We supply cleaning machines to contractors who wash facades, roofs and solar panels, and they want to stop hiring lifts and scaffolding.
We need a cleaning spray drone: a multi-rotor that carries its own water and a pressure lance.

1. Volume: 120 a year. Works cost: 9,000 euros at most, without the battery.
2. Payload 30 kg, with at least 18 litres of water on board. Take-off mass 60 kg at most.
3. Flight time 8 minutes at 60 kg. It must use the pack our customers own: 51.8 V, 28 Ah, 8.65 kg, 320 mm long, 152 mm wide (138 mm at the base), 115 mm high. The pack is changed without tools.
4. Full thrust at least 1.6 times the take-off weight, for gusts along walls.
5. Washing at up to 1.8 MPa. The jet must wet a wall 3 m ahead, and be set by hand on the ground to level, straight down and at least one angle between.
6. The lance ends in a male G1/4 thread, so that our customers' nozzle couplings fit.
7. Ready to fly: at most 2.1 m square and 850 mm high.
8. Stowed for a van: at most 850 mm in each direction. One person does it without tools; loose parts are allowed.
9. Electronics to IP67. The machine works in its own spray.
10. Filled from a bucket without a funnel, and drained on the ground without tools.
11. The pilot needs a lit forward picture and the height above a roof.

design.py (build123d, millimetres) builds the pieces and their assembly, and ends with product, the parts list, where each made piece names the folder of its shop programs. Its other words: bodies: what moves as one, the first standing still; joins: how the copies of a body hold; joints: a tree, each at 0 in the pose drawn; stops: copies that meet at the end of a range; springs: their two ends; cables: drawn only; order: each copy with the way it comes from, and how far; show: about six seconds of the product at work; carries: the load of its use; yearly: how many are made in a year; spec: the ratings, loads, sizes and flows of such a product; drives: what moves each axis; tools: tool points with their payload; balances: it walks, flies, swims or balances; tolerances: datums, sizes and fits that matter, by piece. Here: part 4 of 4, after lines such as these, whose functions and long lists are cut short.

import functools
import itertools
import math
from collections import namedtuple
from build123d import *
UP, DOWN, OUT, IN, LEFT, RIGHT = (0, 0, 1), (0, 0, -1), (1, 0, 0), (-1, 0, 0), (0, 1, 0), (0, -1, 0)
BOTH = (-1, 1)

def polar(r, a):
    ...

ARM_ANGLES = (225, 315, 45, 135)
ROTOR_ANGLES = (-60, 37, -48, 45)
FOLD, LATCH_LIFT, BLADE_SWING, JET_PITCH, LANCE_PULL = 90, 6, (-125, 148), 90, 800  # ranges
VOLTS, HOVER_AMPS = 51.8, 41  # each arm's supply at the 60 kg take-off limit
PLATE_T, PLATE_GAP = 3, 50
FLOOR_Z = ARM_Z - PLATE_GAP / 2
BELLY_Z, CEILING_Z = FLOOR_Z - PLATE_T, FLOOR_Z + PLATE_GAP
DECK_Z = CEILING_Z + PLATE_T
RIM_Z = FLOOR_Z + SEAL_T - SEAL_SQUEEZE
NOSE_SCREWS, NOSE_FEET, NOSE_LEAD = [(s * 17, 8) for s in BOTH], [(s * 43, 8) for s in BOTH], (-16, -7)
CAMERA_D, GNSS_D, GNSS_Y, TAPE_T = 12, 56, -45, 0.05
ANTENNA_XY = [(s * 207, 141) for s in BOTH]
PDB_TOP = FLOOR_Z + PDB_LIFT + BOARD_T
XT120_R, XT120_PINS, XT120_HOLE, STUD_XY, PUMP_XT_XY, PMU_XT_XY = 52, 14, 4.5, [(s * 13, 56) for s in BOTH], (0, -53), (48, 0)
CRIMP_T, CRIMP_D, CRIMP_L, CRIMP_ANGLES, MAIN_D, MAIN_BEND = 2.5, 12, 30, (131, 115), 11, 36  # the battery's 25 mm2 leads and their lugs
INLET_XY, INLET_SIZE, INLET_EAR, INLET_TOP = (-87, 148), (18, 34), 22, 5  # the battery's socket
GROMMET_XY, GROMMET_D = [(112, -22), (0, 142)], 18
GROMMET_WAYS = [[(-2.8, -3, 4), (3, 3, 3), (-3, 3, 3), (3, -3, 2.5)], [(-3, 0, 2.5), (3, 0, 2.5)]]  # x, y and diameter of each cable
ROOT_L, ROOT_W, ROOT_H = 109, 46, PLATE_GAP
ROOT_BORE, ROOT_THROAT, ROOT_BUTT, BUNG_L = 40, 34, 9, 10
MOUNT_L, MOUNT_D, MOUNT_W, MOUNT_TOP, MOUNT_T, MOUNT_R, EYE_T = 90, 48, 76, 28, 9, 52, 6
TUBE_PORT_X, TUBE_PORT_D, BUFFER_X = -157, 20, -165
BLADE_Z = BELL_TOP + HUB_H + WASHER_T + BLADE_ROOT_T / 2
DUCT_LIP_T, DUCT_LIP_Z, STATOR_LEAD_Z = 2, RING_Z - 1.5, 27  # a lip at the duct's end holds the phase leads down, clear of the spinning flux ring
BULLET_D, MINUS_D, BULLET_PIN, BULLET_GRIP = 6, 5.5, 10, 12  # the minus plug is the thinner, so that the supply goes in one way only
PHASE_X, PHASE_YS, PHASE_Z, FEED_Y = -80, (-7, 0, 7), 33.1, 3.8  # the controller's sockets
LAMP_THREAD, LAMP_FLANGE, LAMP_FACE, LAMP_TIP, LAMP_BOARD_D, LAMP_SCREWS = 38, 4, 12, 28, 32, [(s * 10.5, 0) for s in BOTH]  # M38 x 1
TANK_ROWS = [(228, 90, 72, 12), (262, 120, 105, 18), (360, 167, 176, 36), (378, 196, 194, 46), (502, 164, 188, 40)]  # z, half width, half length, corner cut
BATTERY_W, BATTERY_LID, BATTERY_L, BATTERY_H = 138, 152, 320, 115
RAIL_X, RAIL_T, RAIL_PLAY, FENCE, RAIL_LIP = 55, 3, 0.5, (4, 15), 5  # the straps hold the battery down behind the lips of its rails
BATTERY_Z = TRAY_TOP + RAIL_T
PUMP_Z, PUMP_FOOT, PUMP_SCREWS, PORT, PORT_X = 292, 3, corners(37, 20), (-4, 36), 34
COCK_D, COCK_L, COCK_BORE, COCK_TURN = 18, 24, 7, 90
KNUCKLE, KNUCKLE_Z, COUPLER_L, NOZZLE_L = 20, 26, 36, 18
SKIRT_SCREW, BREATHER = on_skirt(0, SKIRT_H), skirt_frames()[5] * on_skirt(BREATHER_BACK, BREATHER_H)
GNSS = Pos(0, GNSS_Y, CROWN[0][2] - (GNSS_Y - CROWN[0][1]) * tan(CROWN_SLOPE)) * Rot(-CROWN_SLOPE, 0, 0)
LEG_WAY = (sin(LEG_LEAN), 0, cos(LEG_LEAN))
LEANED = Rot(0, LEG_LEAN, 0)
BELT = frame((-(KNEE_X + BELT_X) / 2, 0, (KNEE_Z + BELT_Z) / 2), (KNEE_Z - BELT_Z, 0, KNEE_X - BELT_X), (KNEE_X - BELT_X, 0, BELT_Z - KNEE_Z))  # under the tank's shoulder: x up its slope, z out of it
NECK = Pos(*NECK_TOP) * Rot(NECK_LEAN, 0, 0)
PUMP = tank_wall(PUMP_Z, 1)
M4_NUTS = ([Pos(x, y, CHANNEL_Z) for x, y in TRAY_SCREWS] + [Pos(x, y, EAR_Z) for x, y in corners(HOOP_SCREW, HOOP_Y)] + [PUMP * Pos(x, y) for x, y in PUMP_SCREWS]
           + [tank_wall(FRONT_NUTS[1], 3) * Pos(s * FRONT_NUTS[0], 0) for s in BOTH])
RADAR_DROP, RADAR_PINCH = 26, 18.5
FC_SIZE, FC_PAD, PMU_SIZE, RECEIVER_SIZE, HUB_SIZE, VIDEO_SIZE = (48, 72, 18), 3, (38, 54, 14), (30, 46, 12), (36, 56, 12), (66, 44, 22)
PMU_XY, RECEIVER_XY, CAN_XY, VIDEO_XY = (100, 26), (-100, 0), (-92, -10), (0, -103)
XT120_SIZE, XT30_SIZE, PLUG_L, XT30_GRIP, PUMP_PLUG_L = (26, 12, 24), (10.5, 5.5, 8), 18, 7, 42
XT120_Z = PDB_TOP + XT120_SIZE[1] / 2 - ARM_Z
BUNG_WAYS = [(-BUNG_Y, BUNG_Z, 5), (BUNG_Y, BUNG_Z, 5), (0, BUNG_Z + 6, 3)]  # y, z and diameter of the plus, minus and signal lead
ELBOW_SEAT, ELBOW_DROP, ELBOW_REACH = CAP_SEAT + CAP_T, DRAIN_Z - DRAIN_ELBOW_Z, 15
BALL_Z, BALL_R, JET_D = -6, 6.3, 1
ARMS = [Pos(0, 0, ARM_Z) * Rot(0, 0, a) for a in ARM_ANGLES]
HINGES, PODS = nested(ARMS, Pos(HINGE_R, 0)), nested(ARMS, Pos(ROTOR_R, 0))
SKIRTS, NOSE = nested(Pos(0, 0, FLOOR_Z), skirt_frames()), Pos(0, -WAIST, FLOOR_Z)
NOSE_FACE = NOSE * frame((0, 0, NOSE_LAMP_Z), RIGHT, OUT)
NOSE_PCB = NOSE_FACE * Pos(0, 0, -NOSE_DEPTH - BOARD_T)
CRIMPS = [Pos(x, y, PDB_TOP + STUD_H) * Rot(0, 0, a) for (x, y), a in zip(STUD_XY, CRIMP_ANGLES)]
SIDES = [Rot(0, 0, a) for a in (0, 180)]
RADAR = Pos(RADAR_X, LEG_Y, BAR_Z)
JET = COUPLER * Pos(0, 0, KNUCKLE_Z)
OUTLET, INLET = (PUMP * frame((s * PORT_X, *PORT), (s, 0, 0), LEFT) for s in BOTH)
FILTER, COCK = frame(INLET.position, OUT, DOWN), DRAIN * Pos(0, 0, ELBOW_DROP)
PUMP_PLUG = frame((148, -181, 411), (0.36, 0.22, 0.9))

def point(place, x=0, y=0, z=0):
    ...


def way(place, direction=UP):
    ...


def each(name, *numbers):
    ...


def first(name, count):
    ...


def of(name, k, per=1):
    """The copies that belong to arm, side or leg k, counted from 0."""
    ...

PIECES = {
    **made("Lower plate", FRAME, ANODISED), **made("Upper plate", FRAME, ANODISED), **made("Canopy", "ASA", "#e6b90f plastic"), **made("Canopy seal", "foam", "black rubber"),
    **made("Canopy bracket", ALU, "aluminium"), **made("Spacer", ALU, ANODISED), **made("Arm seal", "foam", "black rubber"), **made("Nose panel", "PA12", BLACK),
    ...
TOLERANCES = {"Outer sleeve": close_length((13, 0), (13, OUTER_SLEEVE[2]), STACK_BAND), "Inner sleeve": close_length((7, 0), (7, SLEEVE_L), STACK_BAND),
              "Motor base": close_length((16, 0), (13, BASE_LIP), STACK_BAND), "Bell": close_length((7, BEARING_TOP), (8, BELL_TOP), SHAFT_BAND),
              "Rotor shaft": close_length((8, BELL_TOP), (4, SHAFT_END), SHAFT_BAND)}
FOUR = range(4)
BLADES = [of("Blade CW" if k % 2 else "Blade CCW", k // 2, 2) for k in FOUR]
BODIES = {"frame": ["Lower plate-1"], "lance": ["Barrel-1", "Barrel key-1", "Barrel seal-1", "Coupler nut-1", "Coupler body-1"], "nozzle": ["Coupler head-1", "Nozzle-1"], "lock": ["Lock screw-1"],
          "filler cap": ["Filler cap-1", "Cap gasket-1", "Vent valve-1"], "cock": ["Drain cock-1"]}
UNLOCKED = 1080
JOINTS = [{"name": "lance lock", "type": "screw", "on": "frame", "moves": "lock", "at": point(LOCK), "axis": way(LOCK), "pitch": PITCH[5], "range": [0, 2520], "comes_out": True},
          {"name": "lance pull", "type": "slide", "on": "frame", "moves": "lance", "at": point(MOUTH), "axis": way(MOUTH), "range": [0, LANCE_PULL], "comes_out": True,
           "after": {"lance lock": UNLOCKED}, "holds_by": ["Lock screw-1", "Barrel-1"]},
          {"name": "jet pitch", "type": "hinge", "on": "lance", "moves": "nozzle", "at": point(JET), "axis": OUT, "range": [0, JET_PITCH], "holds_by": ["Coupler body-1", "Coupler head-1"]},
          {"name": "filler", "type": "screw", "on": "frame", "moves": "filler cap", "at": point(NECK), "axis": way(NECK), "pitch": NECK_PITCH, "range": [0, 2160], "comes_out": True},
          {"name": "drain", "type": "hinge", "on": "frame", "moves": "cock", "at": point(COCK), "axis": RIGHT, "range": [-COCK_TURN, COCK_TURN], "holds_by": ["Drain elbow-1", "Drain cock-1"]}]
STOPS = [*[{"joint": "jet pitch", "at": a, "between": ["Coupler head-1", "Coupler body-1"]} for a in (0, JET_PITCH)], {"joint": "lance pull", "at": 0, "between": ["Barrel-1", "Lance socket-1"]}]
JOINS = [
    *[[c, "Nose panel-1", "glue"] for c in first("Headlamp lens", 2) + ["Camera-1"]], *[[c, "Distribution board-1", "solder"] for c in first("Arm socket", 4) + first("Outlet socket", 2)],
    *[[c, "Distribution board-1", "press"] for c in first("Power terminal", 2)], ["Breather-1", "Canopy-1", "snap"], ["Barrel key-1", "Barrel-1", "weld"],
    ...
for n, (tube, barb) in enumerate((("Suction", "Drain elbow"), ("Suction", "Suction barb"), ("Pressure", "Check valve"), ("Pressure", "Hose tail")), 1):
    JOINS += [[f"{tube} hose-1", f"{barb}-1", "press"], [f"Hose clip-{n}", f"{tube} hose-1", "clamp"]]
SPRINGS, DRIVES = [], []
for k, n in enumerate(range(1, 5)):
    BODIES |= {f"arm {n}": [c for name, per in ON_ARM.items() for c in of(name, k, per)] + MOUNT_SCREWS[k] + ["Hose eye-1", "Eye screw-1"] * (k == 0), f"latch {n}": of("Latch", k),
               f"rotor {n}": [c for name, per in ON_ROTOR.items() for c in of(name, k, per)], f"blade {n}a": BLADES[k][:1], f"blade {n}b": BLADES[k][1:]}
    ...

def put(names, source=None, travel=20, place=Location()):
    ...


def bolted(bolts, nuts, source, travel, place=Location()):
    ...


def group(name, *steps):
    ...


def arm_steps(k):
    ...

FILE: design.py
def hinge_steps(k):
    """Hangs an arm on its root; its leads are drawn through the root, the bung is closed round them, and they are plugged in."""
    n, arm = k + 1, ARMS[k]
    return [put(f"@arm {n}", OUT, 25, arm), *bolted(f"Hinge bolt-{n}", f"Hinge nut-{n}", LEFT, 40, arm), put(f"Latch spring-{n}", UP), put(f"Latch-{n}", UP),
            put(f"Latch pin-{n}", LEFT, 25, arm), put(f"Root bung-{n}", IN, 20, arm), put(f"Arm plug-{n}", OUT, 15, arm)]


def propeller_steps(k):
    many, washers = lambda name, travel=20: put(of(name, k, 2), UP, travel), of("Blade washer", k, 4)
    return group(f"propeller {k + 1}", put(f"Hub-{k + 1}"), many("Pivot sleeve"), put(washers[:2], UP), put(BLADES[k], UP), put(washers[2:], UP), many("Wave washer"),
                 put(f"Hub strap-{k + 1}", UP), many("Blade bolt", 35))


def side_steps(j):
    """A skid with its two legs and what slides onto them."""
    turned, both = SIDES[j], lambda name: of(name, j, 2)
    down_legs = lambda name, travel: put(both(name), LEG_WAY, travel, turned)
    on_legs = lambda name, offset: of(name, j, 4)[offset::2]
    return group(f"side {j + 1}", put(f"Skid-{j + 1}"), down_legs("Leg", 20), put(both("Foot")[0], RIGHT, 40), put(both("Foot")[1], LEFT, 40), down_legs("Tee", 460), down_legs("Lance clamp", 280),
                 put(f"Tank cradle-{j + 1}", LEG_WAY, 250, turned), put(f"Cradle pad-{j + 1}", DOWN, 5, turned * BELT), *bolted(both("Cradle bolt"), both("Cradle nut"), LEFT, 45, turned),
                 down_legs("Leg socket", 45), *bolted(both("Leg bolt"), both("Leg nut"), LEFT, 45, turned), *bolted(on_legs("Tee bolt", 0), on_legs("Tee nut", 0), LEFT, 45, turned),
                 *bolted(on_legs("Pinch bolt", 0), on_legs("Pinch nut", 0), OUT, 25, turned * LEANED), *bolted(on_legs("Pinch bolt", 1), on_legs("Pinch nut", 1), OUT, 25, turned))


ORDER = [
    *[step for k in FOUR for step in arm_steps(k)], side_steps(0), side_steps(1),
    group("barrel", put("Barrel-1"), put("Barrel key-1", DOWN, 5), put("Barrel seal-1", LEFT), put("Coupler nut-1", RIGHT), put(["Coupler body-1", "Coupler head-1", "Nozzle-1"], RIGHT)),
    group("feed", put("Lance socket-1"), put("Feed tube-1", LEFT), put("Hose tail-1", LEFT)),
    group("drain", put("Drain cap-1"), put("Cap gasket-2", UP, 30), put(["Drain elbow-1", "Drain cock-1"], DOWN), put("Elbow nut-1", UP, 30)),
    group("filler", put("Filler cap-1"), put("Vent valve-1", UP, 12, NECK), put("Cap gasket-1", DOWN, 30, NECK)),
    group("tank", put("Tank-1"), put("Tank neck-1", UP, 10, NECK), put("Tank neck-2", DOWN, 10), put(first("Tank nut", 8) + first("Hanger nut", 4), UP, 130), put(each("Tank nut", 9, 10, 11, 12), UP, 20, PUMP), put(each("Tank nut", 13, 14), UP, 20, M4_NUTS[-1]),
          put("Battery tray-1", UP, 70), put(["Left rail-1", "Right rail-1"], UP, 70), put(first("Battery hoop", 2), UP), put(first("Tank screw", 8), UP, 25), put("Pump-1", UP, 20, PUMP), put(each("Tank screw", 9, 10, 11, 12), UP, 25, PUMP),
          put(["Filter-1", "Filter bowl-1"], OUT), put("Suction barb-1", OUT), put("Flow meter-1", IN), put("Check valve-1", IN), put("@drain", DOWN, 30), put("@filler", UP, 30, NECK), put(first("Hanger", 4), UP, 130)),
    group("nose", put("Nose panel-1"), put(first("Headlamp lens", 2), RIGHT), put("Nose board-1", LEFT), put(first("Nose screw", 2), LEFT), put("Camera-1", LEFT), put("Nose seal-1", UP, 50)),
    group("board", put("Distribution board-1"), put(first("Arm socket", 4) + first("Outlet socket", 2) + first("Power terminal", 2), UP), put("Damping pad-1", UP), put("Flight controller-1", UP)),
    group("inlet", put("Battery socket-1"), put("Flange gasket-1", UP)),
    group("canopy", put("Canopy-1"), put("Satellite antenna-1", UP, 20, GNSS), put("Breather-1", UP, 10, BREATHER)),
    put("Lower plate-1"), *[put(f"@root {k + 1}", UP, 30) for k in FOUR], put(first("Root screw", 16), DOWN), put(first("Root pin", 8), DOWN), put(first("Arm seal", 4), UP, 60),
    put(["Pump grommet-1", "Antenna grommet-1"] + first("Canopy seal", 4), UP), put(first("Canopy bracket", 8) + first("Spacer", 8) + first("Board standoff", 4) + ["Power module-1", "Receiver-1"], UP),
    put(first("Plate screw", 16) + first("Board screw", 4) + first("Radio antenna", 2) + ["@inlet"], DOWN), put(first("Antenna nut", 2) + first("Socket screw", 2) + ["@board"], UP),
    put(each("Board screw", 5, 6, 7, 8) + first("Outlet plug", 2) + first("Cable lug", 2), UP), put(first("Terminal screw", 2), UP), put("@nose", UP), put(each("Nose screw", 3, 4), DOWN),
    put("@tank", DOWN, 100), put(first("Hanger screw", 4), UP), put("@side 1", IN, 250), put(first("Leg screw", 8), UP), put(first("Cross bar", 2), OUT, 40), put("Arm strap-1", OUT, 70),
    put("Radar bracket-1", OUT, 60), *bolted("Pinch bolt-9", "Pinch nut-9", LEFT, 25), put("Terrain radar-1", DOWN), put("@side 2", OUT, 250), put(first("Leg screw", 16)[8:], UP),
    *[step for j in (0, 1) for step in bolted(of("Tee bolt", j, 4)[1::2], of("Tee nut", j, 4)[1::2], LEFT, 45, SIDES[j])],
    put("@feed", RIGHT, 260), put("Pump plug-1", RIGHT, 40), {"put": ["Suction hose-1", "Pressure hose-1"], "in_place": "threaded"},
    {"put": first("Hose clip", 4), "in_place": "opened"},  # they are slipped over the hose before it goes on its barb, and then tightened
    *[step for k in FOUR for step in hinge_steps(k)], put("Upper plate-1", UP), put(first("Root screw", 32)[16:], UP), put(first("Root pin", 16)[8:], UP),
    put(first("Plate screw", 24)[16:] + ["CAN hub-1", "Video unit-1"], UP),
    put("@canopy", UP, 100), *[put(f"Skirt screw-{n}", UP, 12, skirt * SKIRT_SCREW) for n, skirt in enumerate(SKIRTS, 1)],
    {"put": ["Battery-1"], "path": [[0, 0, RAIL_LIP + 0.5], [0, 370, 0]]}, {"put": first("Battery strap", 2), "in_place": "wound"}, put("Battery plug-1", DOWN, 15),
    *[step for k in FOUR for step in (propeller_steps(k), put(f"@propeller {k + 1}", UP), put(of("Hub screw", k, 4), UP, 45))],
    put("@barrel", RIGHT, 60), put("Lock screw-1", DOWN, 12),
]


# ---------------------------------------------------------------- Cables
def run(*points, place=Location(), body="frame"):
    """Points (x, y, z) or (x, y, z, direction) in a place."""
    return [[body, point(place, *p[:3]), way(place, p[3]) if len(p) > 3 else None] for p in points]


def cable(d, colour, *runs):
    """Where no direction is given, the cable runs evenly from the point before to the next."""
    through = [station for stations in runs for station in stations]
    for before, here, after in zip(through, through[1:], through[2:]):
        a, b, c = (Vector(station[1]) for station in (before, here, after))
        here[2] = here[2] or [round(v, 3) for v in ((b - a).normalized() + (c - b).normalized()).normalized()]
    return {"d": d, "finish": f"{colour} rubber", "through": through}


FC_Z, FC_TOP, XT30_TOP = PDB_TOP + FC_PAD + FC_SIZE[2] / 2, PDB_TOP + FC_PAD + FC_SIZE[2], PDB_TOP + XT30_SIZE[2] + XT30_GRIP
FC_SIDE, PMU_TOP, CAN_SIDE, CAN_Z, VIDEO_Z = FC_SIZE[0] / 2, FLOOR_Z + PMU_SIZE[2], CAN_XY[0] + HUB_SIZE[0] / 2, DECK_Z + HUB_SIZE[2] / 2, DECK_Z + VIDEO_SIZE[2] / 2


def through_arm(k, hole, y, rise, end):
    """From its hole in the root's bung over the hinge to the speed controller; the waves in root and tube are the 30 mm of slack that folding takes."""
    (bung_y, z, _), pod = BUNG_WAYS[hole], lambda *points: run(*points, place=PODS[k], body=f"arm {k + 1}")
    wave = lambda start, count: [(start + 43 * j, y, z + 20 * (j % 2), OUT) for j in range(count)]
    root = [(-ROOT_L - 2, bung_y, z, OUT), (BUNG_L + 2 - ROOT_L, bung_y, z, OUT), *wave(BUNG_L + 2 - ROOT_L, 3)[1:]]
    return run(*root, place=HINGES[k]) + pod(*wave(-388, 5), (rise - 20, y, z, OUT), (rise, y, z + 20, UP), (rise, y, end, UP))


def through_grommet(j, hole):
    x, y, _ = GROMMET_WAYS[j][hole]
    return run((x, y, -4, UP), (x, y, PLATE_T + 3, UP), place=Pos(*GROMMET_XY[j], BELLY_Z))


# Supply: 51.8 V, 168 A in hover at 60 kg and 412 A for seconds, from the battery's protection board by 25 mm2 leads and its anti-spark plug, which is also the isolator, to the board's M8 terminals.
#   Each XT120 socket: 51.8 V, 41 A in hover and 102 A for seconds, by 6 mm2 leads to a speed controller, which drives its motor by three 6 mm2 phase leads and feeds its lamp with 12 V, 0.1 A.
#   First XT30 socket: 51.8 V, 3 A by a 5 A fuse to the pump's own driver. Second: 51.8 V, 1 A by a 3.15 A fuse to the power module. Both fuses break 1500 A.
#   Power module: 5 V, 3 A to the flight controller, and from it to receiver, satellite antenna and flow meter; 12 V, 5 A to the CAN hub, and from it to video unit, camera, radar and headlamps.
# Signals: the flight controller commands the speed controllers, and the pump by two poles of its inline plug; it reads receiver, satellite antenna, flow meter and the CAN hub's radar.
# A two-core or screened lead is drawn as one cable, and the small signal plugs are left out
# The motors are sensorless and have no brakes. The pilot stops them by radio; there is no wired stop button.
CABLES = []
for k, (i, j) in enumerate(((-1, -1), (1, -1), (1, 1), (-1, 1))):
    pod = lambda *points: run(*points, place=PODS[k], body=f"arm {k + 1}")
    CABLES += [cable(5, colour, run((XT120_R + XT120_SIZE[2] + PLUG_L, s * XT120_PINS / 2, XT120_Z, OUT), place=ARMS[k]), through_arm(k, s > 0, s * FEED_Y, TUBE_PORT_X, MOUNT_TOP - BULLET_GRIP))
               for colour, s in (("red", -1), ("black", 1))]
    CABLES += [cable(3, "black", run((i * FC_SIZE[0] / 5, j * (FC_SIZE[1] / 2 - 1.5), FC_Z, (0, j, 0)), (i * 20, j * 45, FC_Z + 2, (i, 0, 0)), (i * 58, j * 58, FC_Z + 5, (i * 0.7, j * 0.7, 0))),
                     through_arm(k, 2, 0, TUBE_PORT_X - 5.5, MOUNT_TOP)),
               cable(2.5, "black", pod((TUBE_PORT_X + 6.5, 0, MOUNT_TOP, DOWN), (TUBE_PORT_X + 6.5, 0, 14, DOWN), (TUBE_PORT_X + 20.5, 0, 0, OUT), (MOUNT_L / 2 + LAMP_FACE, 0, 0, OUT)))]
    CABLES += [cable(5, "black", pod((PHASE_X + BULLET_GRIP, y, PHASE_Z, OUT), (-44, 0.9 * y, STATOR_LEAD_Z, OUT))) for y in PHASE_YS]
for s, colour, sweep_r, heading, crimp in ((-1, "black", MAIN_BEND, -49, CRIMPS[0]), (1, "red", MAIN_BEND + 14, -40, CRIMPS[1])):
    x, y, z = INLET_XY[0], INLET_XY[1] + 7 * s, BATTERY_Z + 57
    (dx, dy), (ax, ay), wall = polar(MAIN_BEND, heading), polar(MAIN_BEND, 60 - 7 * s), -BATTERY_W / 2
    CABLES += [cable(MAIN_D, colour, run((wall, 46 - 7 * s, z, IN), (wall - sweep_r, 46 - 7 * s + sweep_r, z, LEFT), (x - ax, y - ay, z, (ax, ay, 0)), (x, y, z + MAIN_BEND, UP), (x, y, BELLY_Z - 40, UP))),
               cable(MAIN_D, colour, run((x, y, BELLY_Z + INLET_TOP, UP), (x + dx, y + dy, BELLY_Z + INLET_TOP + MAIN_BEND, (dx, dy, 0))), run((CRIMP_L, 0, CRIMP_D / 2, IN), place=crimp))]
for s in BOTH:
    x, y = ANTENNA_XY[s > 0]
    inside = [(-8, 130, 640), (-34, 84, 647), (-70, 30, 640), (RECEIVER_XY[0] + 8, 10, FLOOR_Z + RECEIVER_SIZE[2], DOWN)] if s < 0 else [(22, 112, 640), (42, 40, 650), (30, -45, 664), (VIDEO_SIZE[0] / 5, VIDEO_XY[1] + VIDEO_SIZE[1] / 2 - 1.5, VIDEO_Z, RIGHT)]
    CABLES.append(cable(2.5, "black", run((x - s * 5.5, y, BELLY_Z - 7, (-s, 0, 0)), (s * 150, 112, 585), (s * 70, 124, 586), (s * 16, 136, 580)), through_grommet(1, s > 0), run(*inside)))
PLUG_ENDS = [(*point(PUMP_PLUG, x, 0, z), way(PUMP_PLUG)) for x, z in ((0, 0), (-1.8, PUMP_PLUG_L), (2.2, PUMP_PLUG_L))]
CABLES += [
    cable(4, "black", run((-14, 30, PORT[1] - 4, LEFT), place=PUMP), run((10, -202, 349), (58, -209, 363), (112, -203, 384), PLUG_ENDS[0])),
    cable(4, "black", run(PLUG_ENDS[1], (172, -141, 499), (146, -105, 530), (128, -65, 556), (114, -32, 574)), through_grommet(0, 0),
          run((88, -38, 634), (16, -53, 646), (*PUMP_XT_XY, XT30_TOP, DOWN))),
    cable(2.5, "black", run(PLUG_ENDS[2], (176, -141, 501), (150, -105, 533), (133, -65, 558), (119, -32, 575)), through_grommet(0, 3), run((97, -28, 633), (56, -24, 632), (FC_SIDE, -24, FC_Z + 3, IN))),
    cable(3, "black", run((-PORT_X - 18, PORT[0] - 12.5, PORT[1], RIGHT), place=PUMP), run((-45, -118, 232), (0, -96, 222), (90, -84, 228), (150, -40, 275), (200, -14, 335), (213, -8, 385), (208, -8, 440), (186, -10, 520), (142, -16, 572)),
          through_grommet(0, 1), run((92, -14, 634), (50, -12, 634), (FC_SIDE, -12, FC_Z + 3, IN))),
    cable(3, "black", run((5, 15, -RADAR_DROP - 14, LEFT), place=RADAR), run((250, 122, 160), (268, 106, 200), (262, 58, 235), (226, 46, 340), (214, 24, 410), (184, 12, 525), (136, -6, 574)), through_grommet(0, 2),
          run((86, -22, 638), (0, -8, 645), (-50, -20, 660), (CAN_SIDE, -20, CAN_Z, IN))),
    cable(3.5, "black", run((*PMU_XT_XY, XT30_TOP, UP), (68, 6, 641), (88, 12, PMU_TOP, DOWN))),
    cable(3, "black", run((92, 30, PMU_TOP, UP), (70, 24, 636), (FC_SIDE, 16, FC_Z + 3, IN))),
    cable(3, "black", run((106, 42, PMU_TOP, UP), (80, 36, 643), (0, 16, 644), (-50, 2, 660), (CAN_SIDE, 2, CAN_Z, IN))),
    cable(3, "black", run((CAN_SIDE, 10, CAN_Z, OUT), (-40, 16, 660), (-14, 26, FC_TOP, DOWN))),
    cable(3, "black", run((CAN_XY[0] + HUB_SIZE[0] / 5, CAN_XY[1] - HUB_SIZE[1] / 2 + 1.5, CAN_Z, RIGHT), (-72, -86, CAN_Z), (-VIDEO_SIZE[0] / 2, VIDEO_XY[1], VIDEO_Z, OUT))),
    cable(2.5, "black", run((RECEIVER_XY[0] + 8, -10, FLOOR_Z + RECEIVER_SIZE[2], UP), (-70, -10, 630, OUT), (-FC_SIDE, -10, FC_Z + 3, OUT))),
    cable(3.5, "black", run((0, 0, TAPE_T, DOWN), place=Pos(0, 0, RIM_Z) * GNSS), run((22, -22, 678), (40, 14, 672), (16, 44, 670), (-2, 14, 664), (8, -22, FC_TOP, DOWN))),  # the loop lets the canopy lift off
    cable(2.5, "black", run((0, 0, -25.5, DOWN), place=NOSE_FACE), run((-12, -100, 630), (-VIDEO_SIZE[0] / 5, -72, 640, LEFT), (-VIDEO_SIZE[0] / 5, -58, 654, UP), (-VIDEO_SIZE[0] / 5, -72, VIDEO_Z, RIGHT),
                                                                        (-VIDEO_SIZE[0] / 5, VIDEO_XY[1] + VIDEO_SIZE[1] / 2 - 1.5, VIDEO_Z, RIGHT))),
    cable(2.5, "black", run((*NOSE_LEAD, 0, DOWN), place=NOSE_PCB), run((-30, -100, 628), (-38, -52, 644), (-54, -32, 660), (CAN_SIDE, -29, CAN_Z, IN))),
]


# ---------------------------------------------------------------- Show and ratings
def spin(turns, parked=False):
    """Neighbours turn opposite ways; a parked hub lies across its arm."""
    return {f"spin {k + 1}": 360 * turns * (-1) ** k + parked * ((ARM_ANGLES[k] + 90 - ROTOR_ANGLES[k]) % 360) for k in FOUR}


def on_arms(joint, value, tag=""):
    return {f"{joint} {k + 1}{tag}": value for k in FOUR}


def stowed(share):
    return {**on_arms("swing", 90 * share, "a"), **on_arms("swing", -90 * share, "b"), **on_arms("unlatch", LATCH_LIFT * share), "lance lock": UNLOCKED * share}


# The jet is set by hand while the rotors stand. For carrying, the blades are laid along the arms and the barrel is pulled out.
SHOW = [{"move": {"jet pitch": 45}, "seconds": 0.4}, {"light": True, "seconds": 0.1}, {"move": spin(2), "seconds": 0.6}, {"move": spin(8), "seconds": 1.5, "steady": True},
        {"move": spin(10, True), "seconds": 0.6}, {"light": False, "seconds": 0.1}, {"move": {"jet pitch": JET_PITCH}, "seconds": 0.3},
        {"move": {**stowed(1), "jet pitch": 0}, "seconds": 0.6}, {"move": {"lance pull": LANCE_PULL / 2}, "seconds": 0.4}, {"move": on_arms("fold", FOLD), "seconds": 0.9},
        {"move": on_arms("fold", 0), "seconds": 0.7}, {"move": {"lance pull": 0}, "seconds": 0.3}, {"move": stowed(0), "seconds": 0.5}]
THRUST_KG, PUMP_BAR, PUMP_WATTS = 29, 18, 150
PAYLOAD_KG = 30
SPEC = {"grams": 29650,
        "ip": 67,
        "volts": VOLTS, "watts": round(4 * VOLTS * HOVER_AMPS + PUMP_WATTS, -2), "run_hours": 8 / 60, "mates": [["Barrel-1", "G1/4"]],
        "loads": [{"on": "Hub-1", "newtons": round(9.81 * THRUST_KG), "way": UP, "at": point(PODS[0], z=BLADE_Z)},
                  *[{"in": c, "bar": PUMP_BAR} for c in ("Feed tube-1", "Lance socket-1", "Barrel-1")]],
        "flows": [{"of": "water", "bar": 0.1, "in": point(NECK, z=-20), "out": point(INLET, z=-5), "open": {"drain": 0}, "shut": {"drain": -COCK_TURN}, "bore": COCK_BORE},
                  {"of": "water", "bar": 0.1, "in": point(NECK, z=-20), "out": point(COCK, -ELBOW_REACH - 5), "open": {"drain": COCK_TURN}, "shut": {"drain": 0}, "bore": COCK_BORE},
                  {"of": "water", "bar": PUMP_BAR, "in": point(OUTLET, z=-5), "out": point(JET, z=COUPLER_L + NOZZLE_L - 2), "bore": JET_D}]}

product = {
    "name": "Building-washing quadcopter", "yearly": 120, "pieces": PIECES, "bodies": BODIES, "joins": JOINS, "joints": JOINTS, "stops": STOPS, "springs": SPRINGS, "drives": DRIVES, "balances": True,
    "tools": [{"on": "Tank-1", "at": [0, 0, TANK_ROWS[3][0]], "payload_kg": PAYLOAD_KG}], "carries": [{"on": ["Tank-1"], "newtons": round(9.81 * PAYLOAD_KG)}],
    "tolerances": TOLERANCES, "cables": CABLES, "order": ORDER, "show": SHOW, "spec": SPEC,
}
